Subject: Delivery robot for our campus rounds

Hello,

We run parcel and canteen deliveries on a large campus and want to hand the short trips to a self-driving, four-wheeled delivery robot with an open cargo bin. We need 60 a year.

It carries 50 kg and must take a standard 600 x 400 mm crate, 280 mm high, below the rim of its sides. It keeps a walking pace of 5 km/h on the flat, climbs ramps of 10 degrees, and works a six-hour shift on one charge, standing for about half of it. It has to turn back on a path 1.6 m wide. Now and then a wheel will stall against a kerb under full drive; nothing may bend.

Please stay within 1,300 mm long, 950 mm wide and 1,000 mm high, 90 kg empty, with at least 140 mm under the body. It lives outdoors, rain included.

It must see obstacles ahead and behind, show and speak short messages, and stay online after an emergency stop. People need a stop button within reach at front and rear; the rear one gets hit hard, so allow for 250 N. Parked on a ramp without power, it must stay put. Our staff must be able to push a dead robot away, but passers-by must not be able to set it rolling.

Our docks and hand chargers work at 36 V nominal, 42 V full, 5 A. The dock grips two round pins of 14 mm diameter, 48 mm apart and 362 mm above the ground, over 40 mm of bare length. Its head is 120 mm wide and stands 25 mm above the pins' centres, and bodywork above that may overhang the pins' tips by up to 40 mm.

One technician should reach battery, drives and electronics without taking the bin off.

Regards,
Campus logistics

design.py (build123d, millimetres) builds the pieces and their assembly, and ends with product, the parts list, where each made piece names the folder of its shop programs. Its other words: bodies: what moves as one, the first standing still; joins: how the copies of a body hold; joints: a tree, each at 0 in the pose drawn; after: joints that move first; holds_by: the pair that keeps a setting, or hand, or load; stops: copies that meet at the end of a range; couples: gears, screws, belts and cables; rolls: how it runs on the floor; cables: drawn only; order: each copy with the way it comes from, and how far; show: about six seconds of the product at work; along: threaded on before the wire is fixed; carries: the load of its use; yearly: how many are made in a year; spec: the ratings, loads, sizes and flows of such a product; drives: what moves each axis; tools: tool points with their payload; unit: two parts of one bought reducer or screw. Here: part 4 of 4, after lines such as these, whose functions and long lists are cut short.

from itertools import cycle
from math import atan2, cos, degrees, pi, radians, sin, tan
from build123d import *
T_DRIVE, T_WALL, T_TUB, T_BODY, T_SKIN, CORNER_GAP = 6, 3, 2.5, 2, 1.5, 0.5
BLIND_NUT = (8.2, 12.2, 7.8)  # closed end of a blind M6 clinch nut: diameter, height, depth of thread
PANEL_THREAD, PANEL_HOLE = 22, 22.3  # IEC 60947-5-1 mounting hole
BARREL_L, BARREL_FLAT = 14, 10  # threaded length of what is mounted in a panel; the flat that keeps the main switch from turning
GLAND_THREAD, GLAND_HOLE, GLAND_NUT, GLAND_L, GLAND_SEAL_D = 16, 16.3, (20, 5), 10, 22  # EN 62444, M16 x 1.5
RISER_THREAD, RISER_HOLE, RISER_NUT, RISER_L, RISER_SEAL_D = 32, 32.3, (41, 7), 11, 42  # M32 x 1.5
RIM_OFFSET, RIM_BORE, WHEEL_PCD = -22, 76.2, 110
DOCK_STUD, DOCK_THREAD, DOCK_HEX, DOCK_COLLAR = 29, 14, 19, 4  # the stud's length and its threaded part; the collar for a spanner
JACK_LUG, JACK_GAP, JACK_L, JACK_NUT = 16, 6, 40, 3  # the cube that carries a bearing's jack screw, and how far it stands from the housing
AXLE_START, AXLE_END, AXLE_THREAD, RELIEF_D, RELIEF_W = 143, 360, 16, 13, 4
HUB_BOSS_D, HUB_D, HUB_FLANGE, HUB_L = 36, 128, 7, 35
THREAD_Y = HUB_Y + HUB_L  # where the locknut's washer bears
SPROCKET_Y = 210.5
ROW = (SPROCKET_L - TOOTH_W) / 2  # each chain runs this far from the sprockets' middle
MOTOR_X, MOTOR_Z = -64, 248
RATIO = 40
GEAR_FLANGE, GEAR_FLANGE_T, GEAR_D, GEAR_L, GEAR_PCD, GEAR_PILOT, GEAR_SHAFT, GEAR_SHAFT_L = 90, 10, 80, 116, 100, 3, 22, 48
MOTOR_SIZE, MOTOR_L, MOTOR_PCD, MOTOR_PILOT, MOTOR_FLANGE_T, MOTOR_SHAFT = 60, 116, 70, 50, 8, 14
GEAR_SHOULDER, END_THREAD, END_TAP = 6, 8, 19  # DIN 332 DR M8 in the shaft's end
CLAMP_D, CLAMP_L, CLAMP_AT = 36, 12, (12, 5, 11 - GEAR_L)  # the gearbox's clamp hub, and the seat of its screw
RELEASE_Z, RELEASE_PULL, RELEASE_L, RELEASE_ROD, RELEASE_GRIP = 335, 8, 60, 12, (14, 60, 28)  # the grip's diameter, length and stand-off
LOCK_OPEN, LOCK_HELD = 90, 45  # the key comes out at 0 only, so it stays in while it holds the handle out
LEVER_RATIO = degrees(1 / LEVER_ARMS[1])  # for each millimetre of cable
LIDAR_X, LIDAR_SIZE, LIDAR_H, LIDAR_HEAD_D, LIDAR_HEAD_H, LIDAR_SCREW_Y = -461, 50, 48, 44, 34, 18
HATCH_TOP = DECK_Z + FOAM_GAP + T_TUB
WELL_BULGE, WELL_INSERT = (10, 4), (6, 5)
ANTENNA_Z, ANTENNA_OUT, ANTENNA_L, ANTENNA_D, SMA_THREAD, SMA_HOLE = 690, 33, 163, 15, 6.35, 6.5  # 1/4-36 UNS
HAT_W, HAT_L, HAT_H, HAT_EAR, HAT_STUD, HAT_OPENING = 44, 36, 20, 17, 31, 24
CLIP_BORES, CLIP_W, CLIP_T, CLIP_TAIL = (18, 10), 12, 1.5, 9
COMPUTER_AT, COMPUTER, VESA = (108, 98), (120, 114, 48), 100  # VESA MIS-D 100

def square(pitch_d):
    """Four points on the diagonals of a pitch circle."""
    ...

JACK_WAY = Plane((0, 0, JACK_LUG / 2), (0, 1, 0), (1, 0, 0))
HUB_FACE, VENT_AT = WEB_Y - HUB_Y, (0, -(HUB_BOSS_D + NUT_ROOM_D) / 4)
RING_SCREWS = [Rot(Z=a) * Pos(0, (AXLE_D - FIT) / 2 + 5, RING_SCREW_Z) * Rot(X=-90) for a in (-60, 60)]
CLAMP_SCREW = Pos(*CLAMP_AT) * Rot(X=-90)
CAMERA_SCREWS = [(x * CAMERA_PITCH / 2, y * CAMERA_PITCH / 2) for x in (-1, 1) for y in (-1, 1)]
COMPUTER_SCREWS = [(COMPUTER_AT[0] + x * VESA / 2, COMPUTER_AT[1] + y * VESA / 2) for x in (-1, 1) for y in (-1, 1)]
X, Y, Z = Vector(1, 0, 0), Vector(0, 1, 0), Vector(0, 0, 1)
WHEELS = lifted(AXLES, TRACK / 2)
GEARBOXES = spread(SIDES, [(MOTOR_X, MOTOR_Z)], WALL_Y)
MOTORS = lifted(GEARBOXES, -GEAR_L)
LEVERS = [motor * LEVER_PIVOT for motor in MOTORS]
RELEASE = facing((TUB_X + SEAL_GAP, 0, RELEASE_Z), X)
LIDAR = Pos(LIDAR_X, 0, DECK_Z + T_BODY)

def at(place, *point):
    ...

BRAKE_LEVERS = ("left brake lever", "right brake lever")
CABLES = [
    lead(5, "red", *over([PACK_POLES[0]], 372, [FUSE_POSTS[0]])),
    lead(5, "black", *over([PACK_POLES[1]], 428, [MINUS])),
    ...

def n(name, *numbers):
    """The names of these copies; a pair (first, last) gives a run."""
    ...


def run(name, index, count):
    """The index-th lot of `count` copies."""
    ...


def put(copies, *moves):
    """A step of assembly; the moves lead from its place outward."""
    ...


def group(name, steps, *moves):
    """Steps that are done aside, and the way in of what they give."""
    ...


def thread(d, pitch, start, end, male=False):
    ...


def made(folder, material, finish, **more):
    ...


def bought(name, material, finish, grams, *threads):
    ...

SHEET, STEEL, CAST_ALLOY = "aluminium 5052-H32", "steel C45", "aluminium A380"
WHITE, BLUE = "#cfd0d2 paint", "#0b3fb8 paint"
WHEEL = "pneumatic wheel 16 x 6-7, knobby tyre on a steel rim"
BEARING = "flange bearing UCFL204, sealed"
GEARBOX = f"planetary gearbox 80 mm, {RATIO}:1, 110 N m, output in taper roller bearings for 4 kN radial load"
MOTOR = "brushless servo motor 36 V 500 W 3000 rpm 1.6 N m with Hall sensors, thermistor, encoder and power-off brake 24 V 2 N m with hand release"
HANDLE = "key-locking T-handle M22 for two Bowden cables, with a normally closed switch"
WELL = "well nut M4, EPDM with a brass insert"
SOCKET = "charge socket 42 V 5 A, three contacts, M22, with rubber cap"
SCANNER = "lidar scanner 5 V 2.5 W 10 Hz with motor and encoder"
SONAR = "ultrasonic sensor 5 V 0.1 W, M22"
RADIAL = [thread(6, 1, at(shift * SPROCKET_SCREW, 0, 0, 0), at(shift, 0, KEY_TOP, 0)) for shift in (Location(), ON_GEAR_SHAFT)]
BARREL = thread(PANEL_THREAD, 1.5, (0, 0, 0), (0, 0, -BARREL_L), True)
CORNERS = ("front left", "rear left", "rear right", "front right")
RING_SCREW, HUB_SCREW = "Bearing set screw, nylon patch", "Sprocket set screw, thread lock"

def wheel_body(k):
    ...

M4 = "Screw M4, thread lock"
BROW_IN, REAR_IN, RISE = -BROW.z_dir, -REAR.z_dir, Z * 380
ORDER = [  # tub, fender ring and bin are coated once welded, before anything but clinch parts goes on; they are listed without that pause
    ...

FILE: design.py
    # The panels go on last but for the hatch, once the leads that rise from the deck are plugged in
    *group("front panel", [
        put("Front panel-1"), put(n("Clinch nut M4", 9, 10), Y * 20, X * 80), put(n("Clinch nut M4", 13, 14), -Y * 20, X * 80),
        put(n("Stud M3", (1, 4)), -BROW_IN * 60), put(n("Short stud M3", 1, 2), -X * 20), put("Camera tape-1", X * 80), put("Camera pane-1", X * 80),
        put("Window tape-1", BROW_IN * 60), put("Window-1", BROW_IN * 60), put("Display-1", BROW_IN * 60), put(n("Locknut M3", (1, 4)), BROW_IN * 80),
        *group("camera", [put("Camera bracket-1"), put("Camera-1", X * 40), put(n("Camera screw, thread lock", (1, 4)), X * 30)], X * 80),
        put(n("Locknut M3", 9, 10), X * 80), put(n("Panel seal", 4, 5), -X * 40),
        put(n("Ultrasonic sensor", 1, 2) + n("Transducer", 1, 2), -X * 40), put(n("Panel nut", 4, 5), X * 80),
        put("Head seal-1", X * 100), put(n("Seam spacer", 1, 2), -Y * 20), put(n("Seam spacer", 5, 6), Y * 20)], -X * 120),
    *group("rear panel", [
        put("Rear panel-1"), put(n("Clinch nut M4", 11, 12), Y * 20, -X * 60), put(n("Clinch nut M4", 15, 16), -Y * 20, -X * 60),
        put(n("Panel seal", 6, 7, 8), -REAR_IN * 60), put([*n("Ultrasonic sensor", 3, 4), *n("Transducer", 3, 4), "Stop button-1"], -REAR_IN * 60),
        put(n("Panel nut", 6, 7, 8), REAR_IN * 60), put("Tail seal-1", -X * 80), put(n("Seam spacer", 3, 4), -Y * 20), put(n("Seam spacer", 7, 8), Y * 20)], X * 120),
    put(n(M4, (9, 12)), -Y * 70), put(n(M4, (13, 16)), Y * 70),
    *[put(copies, Z * 440) for copies in ("Hatch gasket-1", n("Spacer", (9, 20)), "Hatch-1", n("Hatch screw, nylon patch", (1, 12)))],
]
# TIG: the outer seams and corners of tub, head and tail and the bulkheads' seams are welded tight, the others stitched; all are ground flush where they show
WELDS = {"Tub floor-1": n("Tub side", 1, 2) + n("Inner wall", 1, 2) + n("Nose rib", (1, 4)), **{name: n("Inner wall", 1, 2) for name in n("Cross member", 1, 2)},
         **{f"Inner wall-{k + 1}": n("Jack lug", 4 * k + 2, 4 * k + 4) for k in range(2)},
         **{f"Tub side-{k + 1}": [f"Fender stay-{k + 1}", *n("Jack lug", 4 * k + 1, 4 * k + 3)] for k in range(2)},
         **{name: n("Fender", 1, 2) for name in n("Nose plate", 1, 2)},
         "Bin floor-1": ["Left bin side-1", "Right bin side-1", "Front bulkhead-1", "Rear bulkhead-1"],
         **{name: ["Left bin side-1", "Right bin side-1"] for name in ("Front bulkhead-1", "Rear bulkhead-1")}}
PRESSED = {  # the sheet flows into the undercut of each clinch part, which is drawn plain
    **{f"Tub side-{k + 1}": run("Clinch nut M6", k + 2, 4) for k in range(2)}, **{f"Inner wall-{k + 1}": run("Clinch nut M6", k, 4) for k in range(2)},
    **{f"Stud plate-{k + 1}": run("Stud M10", k, 2) for k in range(8)}, **{f"Fender hanger-{k + 1}": run("Clinch nut M4", k, 2) for k in range(4)},
    **{f"Cross member-{k}": n("Clinch nut M5", k, k + 2, k + 4) for k in (1, 2)},
    **{f"Cap O-ring-{k}": [f"Hub cap-{k}"] for k in range(1, 5)},  # the cap pulls off by hand against the ring's friction
    **{f"Fender-{k + 1}": run("Short stud M5", k, 4) for k in range(2)}, **{f"Box base-{k + 1}": run("Standoff", k, 6) for k in range(2)},
    "Tub floor-1": n("Stud M5", (1, 6)), "Tray-1": n("Clinch nut M4", (17, 34)), "Deck-1": n("Blind clinch nut M6", (1, 12)),
    "Bin floor-1": n("Stud M3", 7, 8), "Front bulkhead-1": n("Stud M3", 5, 6),
    "Front panel-1": n("Clinch nut M4", 9, 10, 13, 14) + n("Stud M3", (1, 4)) + n("Short stud M3", 1, 2), "Rear panel-1": n("Clinch nut M4", 11, 12, 15, 16),
    "Left bin side-1": n("Well nut", (1, 4)), "Right bin side-1": n("Well nut", (5, 8))}
GLUED = {"Window tape-1": ["Front panel-1", "Window-1"], "Camera tape-1": ["Front panel-1", "Camera pane-1"], "Battery cradle-1": ["Battery pad-1"],
         **{f"Lens tape-{k}": [f"Nose plate-{k}", f"Light lens-{k}"] for k in (1, 2)}, **{f"Light lens-{k}": [f"LED strip-{k}"] for k in (1, 2)},
         **{host: [f"Rib buffer-{k}"] for k, host in enumerate(n("Nose rib", (1, 4)) + n("Fender stay", 1, 2), 1)},
         "Front panel-1": ["Head seal-1"], "Rear panel-1": ["Tail seal-1"], **{name: ["Deck-1", "Bin floor-1"] for name in n("Lap seal", 1, 2)},
         "Box base-1": n("Heat block", 1, 2), **{f"Heat block-{k}": [f"Gap pad-{k}"] for k in (1, 2)}}
SNAPPED = {"Tray-1": ["Edge trim-1"]}  # cut from the roll and pushed onto the edge, and drawn as a closed ring
CLAMPED = {f"Motor rotor-{k}": [f"Gearbox input-{k}"] for k in (1, 2)}

product = {
    "name": "Outdoor delivery robot, four-wheel skid steer",
    "yearly": 60,
    "pieces": {
        "Tub floor": made("tub_floor", SHEET, WHITE),
        "Tub side": made("tub_side", SHEET, WHITE),
        "Inner wall": made("inner_wall", SHEET, WHITE),
        "Cross member": made("cross_member", "aluminium 6063-T6", WHITE),
        "Jack lug": made("jack_lug", "aluminium 6061-T6", WHITE, threads=[thread(6, 1, *[at(JACK_WAY.location, 0, 0, s * JACK_LUG / 2) for s in (1, -1)])]),
        "Stud plate": made("stud_plate", SHEET, "aluminium"),
        "Nose rib": made("nose_rib", SHEET, WHITE),
        "Fender stay": made("fender_stay", SHEET, WHITE),
        "Deck gasket": made("deck_gasket", "foam", "black rubber"),
        "Hatch gasket": made("hatch_gasket", "foam", "black rubber"),
        "Hatch": made("hatch", SHEET, WHITE),
        "Deck": made("deck", SHEET, WHITE),
        "Fender": made("fender", SHEET, BLUE),
        "Fender hanger": made("fender_hanger", SHEET, BLUE),
        "Nose plate": made("nose_plate", SHEET, BLUE),
        "Light lens": made("light_lens", "acrylic", "#dfe9f2 plastic"),
        "Lidar cradle": made("lidar_cradle", SHEET, BLUE),
        "Bin floor": made("bin_floor", SHEET, WHITE),
        "Left bin side": made("left_bin_side", SHEET, WHITE),
        "Right bin side": made("right_bin_side", SHEET, WHITE),
        "Front bulkhead": made("front_bulkhead", SHEET, WHITE),
        "Rear bulkhead": made("rear_bulkhead", SHEET, WHITE),
        "Front panel": made("front_panel", SHEET, BLUE),
        "Rear panel": made("rear_panel", SHEET, WHITE),
        "Visor": made("visor", SHEET, BLUE),
        "Window": made("window", "acrylic", "#0c0d0e plastic"),
        "Camera pane": made("camera_pane", "acrylic", "clear"),
        "Camera bracket": made("camera_bracket", SHEET, "aluminium", threads=[thread(2, 0.4, (x, y, -HAT_H), (x, y, T_BODY - HAT_H)) for x, y in CAMERA_SCREWS]),
        "Axle": made("axle", STEEL, "zinc steel", threads=[thread(AXLE_THREAD, 2, (0, 0, AXLE_END), (0, 0, THREAD_Y), True)]),
        "Inner sleeve": made("inner_sleeve", "aluminium 6063-T6", "aluminium"),
        "Outer sleeve": made("outer_sleeve", "aluminium 6063-T6", "aluminium"),
        "Hub": made("hub", STEEL, "zinc steel", threads=[thread(8, 1.25, (x, y, HUB_FACE), (x, y, HUB_FACE - HUB_FLANGE)) for x, y in square(WHEEL_PCD)]),
        "Hub cap": made("hub_cap", "acetal (POM)", "#b0201c plastic"),
        "Sprocket spacer": made("sprocket_spacer", STEEL, "zinc steel"),
        "Sprocket cap": made("sprocket_cap", STEEL, "zinc steel"),
        "Docking pin": made("docking_pin", "brass C360", "nickel", threads=[thread(6, 1, (0, 0, -DOCK_STUD), (0, 0, DOCK_THREAD - DOCK_STUD), True)]),
        "Pin bush": made("pin_bush", "acetal (POM)", "black plastic"),
        "Battery cradle": made("battery_cradle", SHEET, "aluminium"),
        "Battery pad": made("battery_pad", "foam", "black rubber"),
        "Battery strap": made("battery_strap", SHEET, "aluminium"),
        "Tray": made("tray", SHEET, "aluminium"),
        "Box base": made("box_base", SHEET, "#3a3a36 paint"),
        "Heat block": made("heat_block", "aluminium 6061-T6", "aluminium"),
        "Driver cover": made("driver_cover", SHEET, "#3a3a36 paint"),
        "Power cover": made("power_cover", SHEET, "#3a3a36 paint"),
        "Driver board": made("driver_board", "FR4", "green plastic"),
        "Power board": made("power_board", "FR4", "green plastic"),
        "Tyre": bought(WHEEL, "rubber NR", "black rubber", 2700),
        "Rim": bought(WHEEL, "steel DC01", BLUE, 1200),
        "Valve": bought(WHEEL, "rubber NR", "black rubber", 10),
        "Bearing housing": bought(BEARING, "cast iron", "#2f5a4a paint", 370),
        "Bearing inner ring": bought(BEARING, "bearing steel 100Cr6", "steel", 80, *[thread(6, 1, at(s, 0, 0, 0), at(s, 0, 0, -5)) for s in RING_SCREWS]),
        "Key": bought("parallel key DIN 6885 A 6 x 6 x 28", STEEL, "steel", 7.5),
        "Axle sprocket": bought("sprocket 08B-1, 14 teeth, bore 20 with keyway", STEEL, "blackened steel", 260, RADIAL[0]),
        "Drive sprocket": bought("double single sprocket 08B-1, 14 teeth, bore 22 with keyway", STEEL, "blackened steel", 305, RADIAL[1]),
        "Short chain": bought("roller chain 08B-1, 12.7 mm pitch, 60 links", STEEL, "blackened steel", 520),
        "Long chain": bought("roller chain 08B-1, 12.7 mm pitch, 80 links", STEEL, "blackened steel", 690),
        "Gearbox housing": bought(GEARBOX, CAST_ALLOY, "aluminium", 2650, *[thread(5, 0.8, (x, y, -GEAR_L), (x, y, 16 - GEAR_L)) for x, y in square(MOTOR_PCD)]),
        "Gearbox output": bought(GEARBOX, "alloy steel 42CrMo4", "steel", 380, thread(END_THREAD, 1.25, (0, 0, GEAR_SHAFT_L), (0, 0, GEAR_SHAFT_L - END_TAP))),
        "Gearbox input": bought(GEARBOX, "alloy steel 42CrMo4", "steel", 160, thread(4, 0.7, at(CLAMP_SCREW, 0, 0, -CLAMP_AT[1] - 0.75), at(CLAMP_SCREW, 0, 0, -16))),
        "Motor stator": bought(MOTOR, CAST_ALLOY, "black paint", 1120),
        "Motor rotor": bought(MOTOR, STEEL, "steel", 530),
        "Motor encoder": bought(MOTOR, "PA6-GF30", "black plastic", 60),
        "Motor brake": bought(MOTOR, "mild steel S235", "zinc steel", 410),
        "Brake lever": bought(MOTOR, "mild steel S235", "zinc steel", 22),
        "Release housing": bought(HANDLE, "PA6-GF30", "black plastic", 30, BARREL),
        "Release handle": bought(HANDLE, "PA6-GF30", "yellow plastic", 40),
        "Release lock": bought(HANDLE, "brass C360", "nickel", 25),
        "Battery": bought("lithium-ion battery pack 36 V 20 Ah (10S4P) in a sealed case, with protection board and thermistor", "PC-ABS V0", "black plastic", 4000),
        "Shunt regulator": bought("shunt regulator 42.6 V with its braking resistor, 600 W at peak, 150 W on a metal plate", "aluminium 6063-T6", "black paint", 300),
        "Junction stud": bought("insulated junction stud M8, 100 A", "PA6-GF30", "black plastic", 25),
        "Fuse holder": bought("MIDI fuse 40 A 58 V in its holder", "PA6-GF30", "black plastic", 60),
        "Charge fuse": bought("blade fuse 7.5 A 58 V in its holder", "PA6-GF30", "black plastic", 20),
        "Precharge fuse": bought("blade fuse 2 A 58 V in its holder", "PA6-GF30", "black plastic", 20),
        "Main switch": bought("battery isolator switch 48 V 60 A, M22", "PA6-GF30", "red plastic", 110, thread(PANEL_THREAD, 1.5, (0, 0, BARREL_L), (0, 0, 0), True)),

        "Contactor": bought("DC contactor 48 V 50 A, coil 24 V 6 W", "PA6-GF30", "black plastic", 190),
        "Charge socket": bought(SOCKET, "zinc", "nickel", 30, BARREL),
        "Socket cap": bought(SOCKET, "rubber EPDM", "black rubber", 2),
        "Stop button": bought("emergency stop button 22 mm, latching, two normally closed contacts, 24 V 3 A", "PA6-GF30", "red plastic", 50, BARREL),
        "Computer": bought("fanless mini PC 12 V 30 W, VESA 100", "aluminium 6063-T6", "#2b2b2d paint", 750,
                           *[thread(4, 0.7, (x - COMPUTER_AT[0], y - COMPUTER_AT[1], 0), (x - COMPUTER_AT[0], y - COMPUTER_AT[1], 8)) for x, y in COMPUTER_SCREWS]),
        "Lidar body": bought(SCANNER, "PC", "#e4e2d2 plastic", 120, *[thread(3, 0.5, (0, s * LIDAR_SCREW_Y, 0), (0, s * LIDAR_SCREW_Y, 9)) for s in (-1, 1)]),
        "Lidar head": bought(SCANNER, "PC", "black plastic", 40),
        "Lidar lens": bought(SCANNER, "PC", "clear", 0.2),
        "Camera": bought("USB board camera 5 V 1 W with M12 lens", "FR4", "black plastic", 18),
        "Display": bought("7 inch display module 12 V 5 W", "PC", "black plastic", 260),
        "Router": bought("Wi-Fi and 4G router 12 V 5 W with two antenna leads", "aluminium 6063-T6", "black paint", 200),
        "Speaker": bought("waterproof USB speaker 50 mm with amplifier and rim gasket, 5 V 3 W", "PP", "black plastic", 50),
        "Ultrasonic sensor": bought(SONAR, "ASA", "white plastic", 14, BARREL),
        "Transducer": bought(SONAR, "aluminium 6061-T6", "black paint", 4),
        "Antenna": bought("swivel antenna, panel mount, SMA", "TPE", "black plastic", 25, thread(SMA_THREAD, 0.706, (0, 0, 0), (0, 0, -10), True)),
        "LED strip": bought("potted LED light module 12 V 2.4 W", "PC", "white plastic", 20),
        "Antenna nut": bought("SMA nut 1/4-36", "brass C360", "nickel", 1, thread(SMA_THREAD, 0.706, (0, 0, 0), (0, 0, 3))),
        "Panel nut": bought("panel nut M22 x 1.5", "PA6-GF30", "black plastic", 2, thread(PANEL_THREAD, 1.5, (0, 0, 0), (0, 0, 5))),
        "Panel seal": bought("flat seal 22 x 30 x 1", "rubber EPDM", "black rubber", 0.4),
        "Gland seal": bought("flat seal 16 x 22 x 1", "rubber EPDM", "black rubber", 0.2),
        "Riser seal": bought("flat seal 32 x 42 x 1", "rubber EPDM", "black rubber", 0.7),
        "Lap seal": bought("neutral-cure silicone sealant, a bead of 0.95 m", "silicone", "grey rubber", 5),
        "Riser gland": bought("split cable gland M32 x 1.5 with an insert for eight leads", "PA6-GF30", "black plastic", 32, thread(RISER_THREAD, 1.5, (0, 0, 0), (0, 0, -RISER_L), True)),
        "Riser nut": bought("split gland nut M32 x 1.5", "PA6-GF30", "black plastic", 6, thread(RISER_THREAD, 1.5, (0, 0, 0), (0, 0, RISER_NUT[1]))),
        "Cable gland": bought("split cable gland M16 x 1.5", "PA6-GF30", "black plastic", 8, thread(GLAND_THREAD, 1.5, (0, 0, 0), (0, 0, -GLAND_L), True)),
        "Gland nut": bought("split gland nut M16 x 1.5", "PA6-GF30", "black plastic", 1, thread(GLAND_THREAD, 1.5, (0, 0, 0), (0, 0, GLAND_NUT[1]))),
        **{f"{size} cable clip": bought(f"rubber-lined P-clip {bore} mm", "stainless steel 304", "black rubber", grams)
           for size, bore, grams in zip(("Large", "Small"), CLIP_BORES, (12, 7))},
        "Ring lug": bought("ring lug M6 for 1.5 mm2", "copper", "tin", 1.5),
        "Spacer": bought("spacer ring 6.6 x 14 x 4", "aluminium 6061-T6", "aluminium", 1.3),
        "Pin washer": bought("large washer ISO 7093 M6", "mild steel S235", "zinc steel", 2.8),
        "Camera tape": bought("double-sided acrylic foam tape 0.8 mm, die-cut for the camera's pane", "foam", "black rubber", 0.3),
        "Window tape": bought("double-sided acrylic foam tape 0.8 mm, die-cut for the window", "foam", "black rubber", 2),
        "Lens tape": bought("double-sided acrylic foam tape 0.8 mm, die-cut for the lens", "foam", "black rubber", 1),
        **{f"{end} seal": bought(f"self-adhesive closed-cell EPDM tape 16 x 3, {metres} m", "foam", "black rubber", 12) for end, metres in (("Head", 1.65), ("Tail", 1.64))},
        "Seam spacer": bought("spacer ring 4.5 x 8 x 1.5", "PA6", "black plastic", 0.1),
        "Well nut": bought(WELL, "rubber EPDM", "black rubber", 0.6),
        "Well nut insert": bought(WELL, "brass C360", "brass", 0.7, thread(4, 0.7, (0, 0, WELL_INSERT[1]), (0, 0, 0))),
        "Hanger locknut": bought("flange locknut DIN 6926 M5 with nylon insert", "cold-heading steel C10C", "zinc steel", 1.9, thread(5, 0.8, (0, 0, 0), (0, 0, 7.1))),
        "Rib buffer": bought("rubber channel for 3 mm sheet, 50 long", "rubber EPDM", "black rubber", 2.5),
        "Gap pad": bought("self-adhesive thermal gap pad 44 x 20 x 2.5, 5 W/m K", "silicone", "grey rubber", 7),
        "Edge trim": bought("edge trim for 2 mm sheet", "rubber EPDM", "black rubber", 12),
        "Blind clinch nut M6": bought("blind self-clinching nut M6", "cold-heading steel C10C", "zinc steel", 4.5, thread(6, 1, (0, 0, -1.4), (0, 0, BLIND_NUT[2] + 1))),
        "Cap O-ring": {"bought": "ORING 72x2.5", "material": "rubber EPDM"},
        "Sealing washer": {"bought": "NYLON M3"},
        **{name: {"bought": size, "finish": "zinc steel"} for name, size in {
            "Clinch nut M6": "CLINCH M6", "Clinch nut M5": "CLINCH M5", "Clinch nut M4": "CLINCH M4",
            "Stud M10": "STUD M10x35", "Stud M5": "STUD M5x16", "Short stud M5": "STUD M5x12", "Stud M3": "STUD M3x12", "Short stud M3": "STUD M3x8", "Standoff": "STANDOFF M3x12",
            "Jack screw": "ISO4017 M6x40", "End screw, thread lock": "ISO4017 M8x20", "Wheel bolt, thread lock": "ISO4762 M8x16",
            "Gearbox screw, thread lock": "ISO4762 M6x20", "Motor screw, thread lock": "ISO4762 M5x20", "Camera screw, thread lock": "ISO4762 M2x6",
            "Bin bolt, thread lock": "ISO7380 M6x16", "Hatch screw, nylon patch": "ISO7380 M6x16", "Tray screw, thread lock": "ISO7380 M5x10",
            M4: "ISO7380 M4x8", "Visor screw, nylon patch": "ISO7380 M4x16", "Screw M3, thread lock": "ISO7380 M3x8", "Lidar screw, nylon patch": "ISO7380 M3x12",
            "Clamp screw, thread lock": "ISO4762 M4x12", RING_SCREW: "ISO4026 M6x5", HUB_SCREW: "ISO4026 M6x8",
            "Axle locknut": "ISO7040 M16", "Bearing locknut": "ISO7040 M10", "Pin locknut": "ISO7040 M6", "Locknut M5": "ISO7040 M5", "Locknut M3": "ISO10511 M3",
            "Pin nut": "ISO4035 M6", "Jack nut": "ISO4035 M6", "Axle washer": "ISO7089 M16", "Bearing washer": "ISO7089 M10"}.items()},
    },
    # The axles' bearings are set by their jack screws and clamped; they, the chains and the knobs of switch and stop buttons count as frame
    "bodies": {
        "frame": ["Tub floor-1"],
        **{f"{corner} wheel": wheel_body(k) for k, corner in enumerate(CORNERS)},
        **{f"{side} drive": [f"Gearbox output-{k}", f"Drive sprocket-{k}", f"Key-{k + 4}", f"{HUB_SCREW}-{k + 4}",
                             f"Sprocket spacer-{k}", f"Sprocket cap-{k}", f"End screw, thread lock-{k}"] for k, side in ((1, "left"), (2, "right"))},
        **{f"{side} rotor": [f"Motor rotor-{k}", f"Gearbox input-{k}", f"Clamp screw, thread lock-{k}"] for k, side in ((1, "left"), (2, "right"))},
        "lidar scan": ["Lidar head-1", *n("Lidar lens", 1, 2)],
        "brake release": ["Release handle-1"],
        "release lock": ["Release lock-1"],
        **{name: [f"Brake lever-{k}"] for k, name in enumerate(BRAKE_LEVERS, 1)},
    },
    "joins": [[copy, host, kind] for kind, pairs in (("weld", WELDS), ("press", PRESSED), ("glue", GLUED), ("snap", SNAPPED), ("clamp", CLAMPED))
              for host, copies in pairs.items() for copy in copies],
    "joints": [
        *[{"name": name, "type": "hinge", "on": "frame", "moves": name, "at": tuple(place.position), "axis": (0, -1, 0)} for name, place in (
            *zip([f"{corner} wheel" for corner in CORNERS], WHEELS), *zip(("left drive", "right drive"), GEARBOXES), *zip(("left rotor", "right rotor"), MOTORS))],
        {"name": "lidar scan", "type": "hinge", "on": "frame", "moves": "lidar scan", "at": tuple(at(LIDAR, 0, 0, LIDAR_H)), "axis": (0, 0, 1)},
        {"name": "brake release", "type": "slide", "on": "frame", "moves": "brake release", "at": tuple(RELEASE.position), "axis": (1, 0, 0), "range": [0, RELEASE_PULL],
         "after": {"release lock": LOCK_OPEN}, "holds_by": ["Release lock-1", "Release housing-1"]},
        {"name": "release lock", "type": "hinge", "on": "brake release", "moves": "release lock", "at": tuple(RELEASE.position), "axis": (1, 0, 0), "range": [0, LOCK_OPEN],
         "holds_by": ["Release lock-1", "Release handle-1"]},
        *[{"name": name, "type": "hinge", "on": "frame", "moves": name, "at": tuple(place.position), "axis": tuple(-place.x_axis.direction),
           "range": [0, RELEASE_PULL * LEVER_RATIO]} for name, place in zip(BRAKE_LEVERS, LEVERS)],
    ],
    "stops": [*[{"joint": "brake release", "at": end, "between": ["Release handle-1", "Release housing-1"]} for end in (0, RELEASE_PULL)],
              *[{"joint": "release lock", "at": end, "between": ["Release lock-1", "Release handle-1"]} for end in (0, LOCK_OPEN)]],
    "couples": [
        *[{"follows": f"{corner} wheel", "drive": f"{corner.split()[1]} drive", "between": [f"Axle sprocket-{k + 1}", f"Drive sprocket-{k // 2 + 1}"],
           "belt": f"{('Short', 'Long')[k % 2]} chain-{k // 2 + 1}"} for k, corner in enumerate(CORNERS)],
        *[{"follows": f"{side} rotor", "drive": f"{side} drive", "ratio": RATIO, "between": [f"Gearbox input-{k}", f"Gearbox output-{k}"], "unit": True}
          for k, side in ((1, "left"), (2, "right"))],
        *[{"follows": name, "drive": "brake release", "ratio": LEVER_RATIO, "cable": True} for name in BRAKE_LEVERS],
    ],
    "drives": [  # 1.5 N m at the driver's lasting 15 A and 3 N m at its peak of 30 A, through the gearbox at 90%; 3,000 rpm are 1.6 m/s
        *[{"joint": f"{side} drive", "by": [f"Motor stator-{k}", f"Motor rotor-{k}"], "rated": 54, "peak": 108, "speed": 450, "brake": True} for k, side in ((1, "left"), (2, "right"))],
        {"joint": "lidar scan", "by": ["Lidar body-1", "Lidar head-1"], "rated": 0.005, "peak": 0.01, "speed": 3600},
    ],
    "rolls": {"along": [-1, 0, 0], "wheels": [[f"{corner} wheel", f"Tyre-{k + 1}"] for k, corner in enumerate(CORNERS)], "driven_by": "front left wheel"},
    "tools": [{"on": "Hatch-1", "at": [0, 0, HATCH_TOP], "payload_kg": 50}],
    "carries": [{"on": ["Hatch-1"], "newtons": 490}],
    "cables": CABLES,
    "order": ORDER,
    "show": [
        {"move": {"lidar scan": 720}, "seconds": 1, "steady": True},
        {"move": {"left drive": 300, "right drive": 300, "lidar scan": 2520}, "seconds": 2.5},
        {"light": True, "seconds": 0.5},
        {"move": {"left drive": 0, "right drive": 0, "lidar scan": 3960}, "seconds": 2},
    ],
    "spec": {"size": [1164, 850, 902], "grams": 70000,
             "volts": 36, "watts": 110, "run_hours": 6, "use": "outdoor",  # the mean draw over a day's rounds
             "loads": [{"joint": "left drive", "newton_metres": 108},  # and the long chain's pull, if one wheel takes all of that torque on a kerb
                       {"on": "Drive sprocket-1", "newtons": 3785, "way": [1, 0, 0], "at": [MOTOR_X, -SPROCKET_Y - ROW, MOTOR_Z]},
                       {"on": "Stop button-1", "newtons": 250, "way": [-1, 0, 0]}]},
}
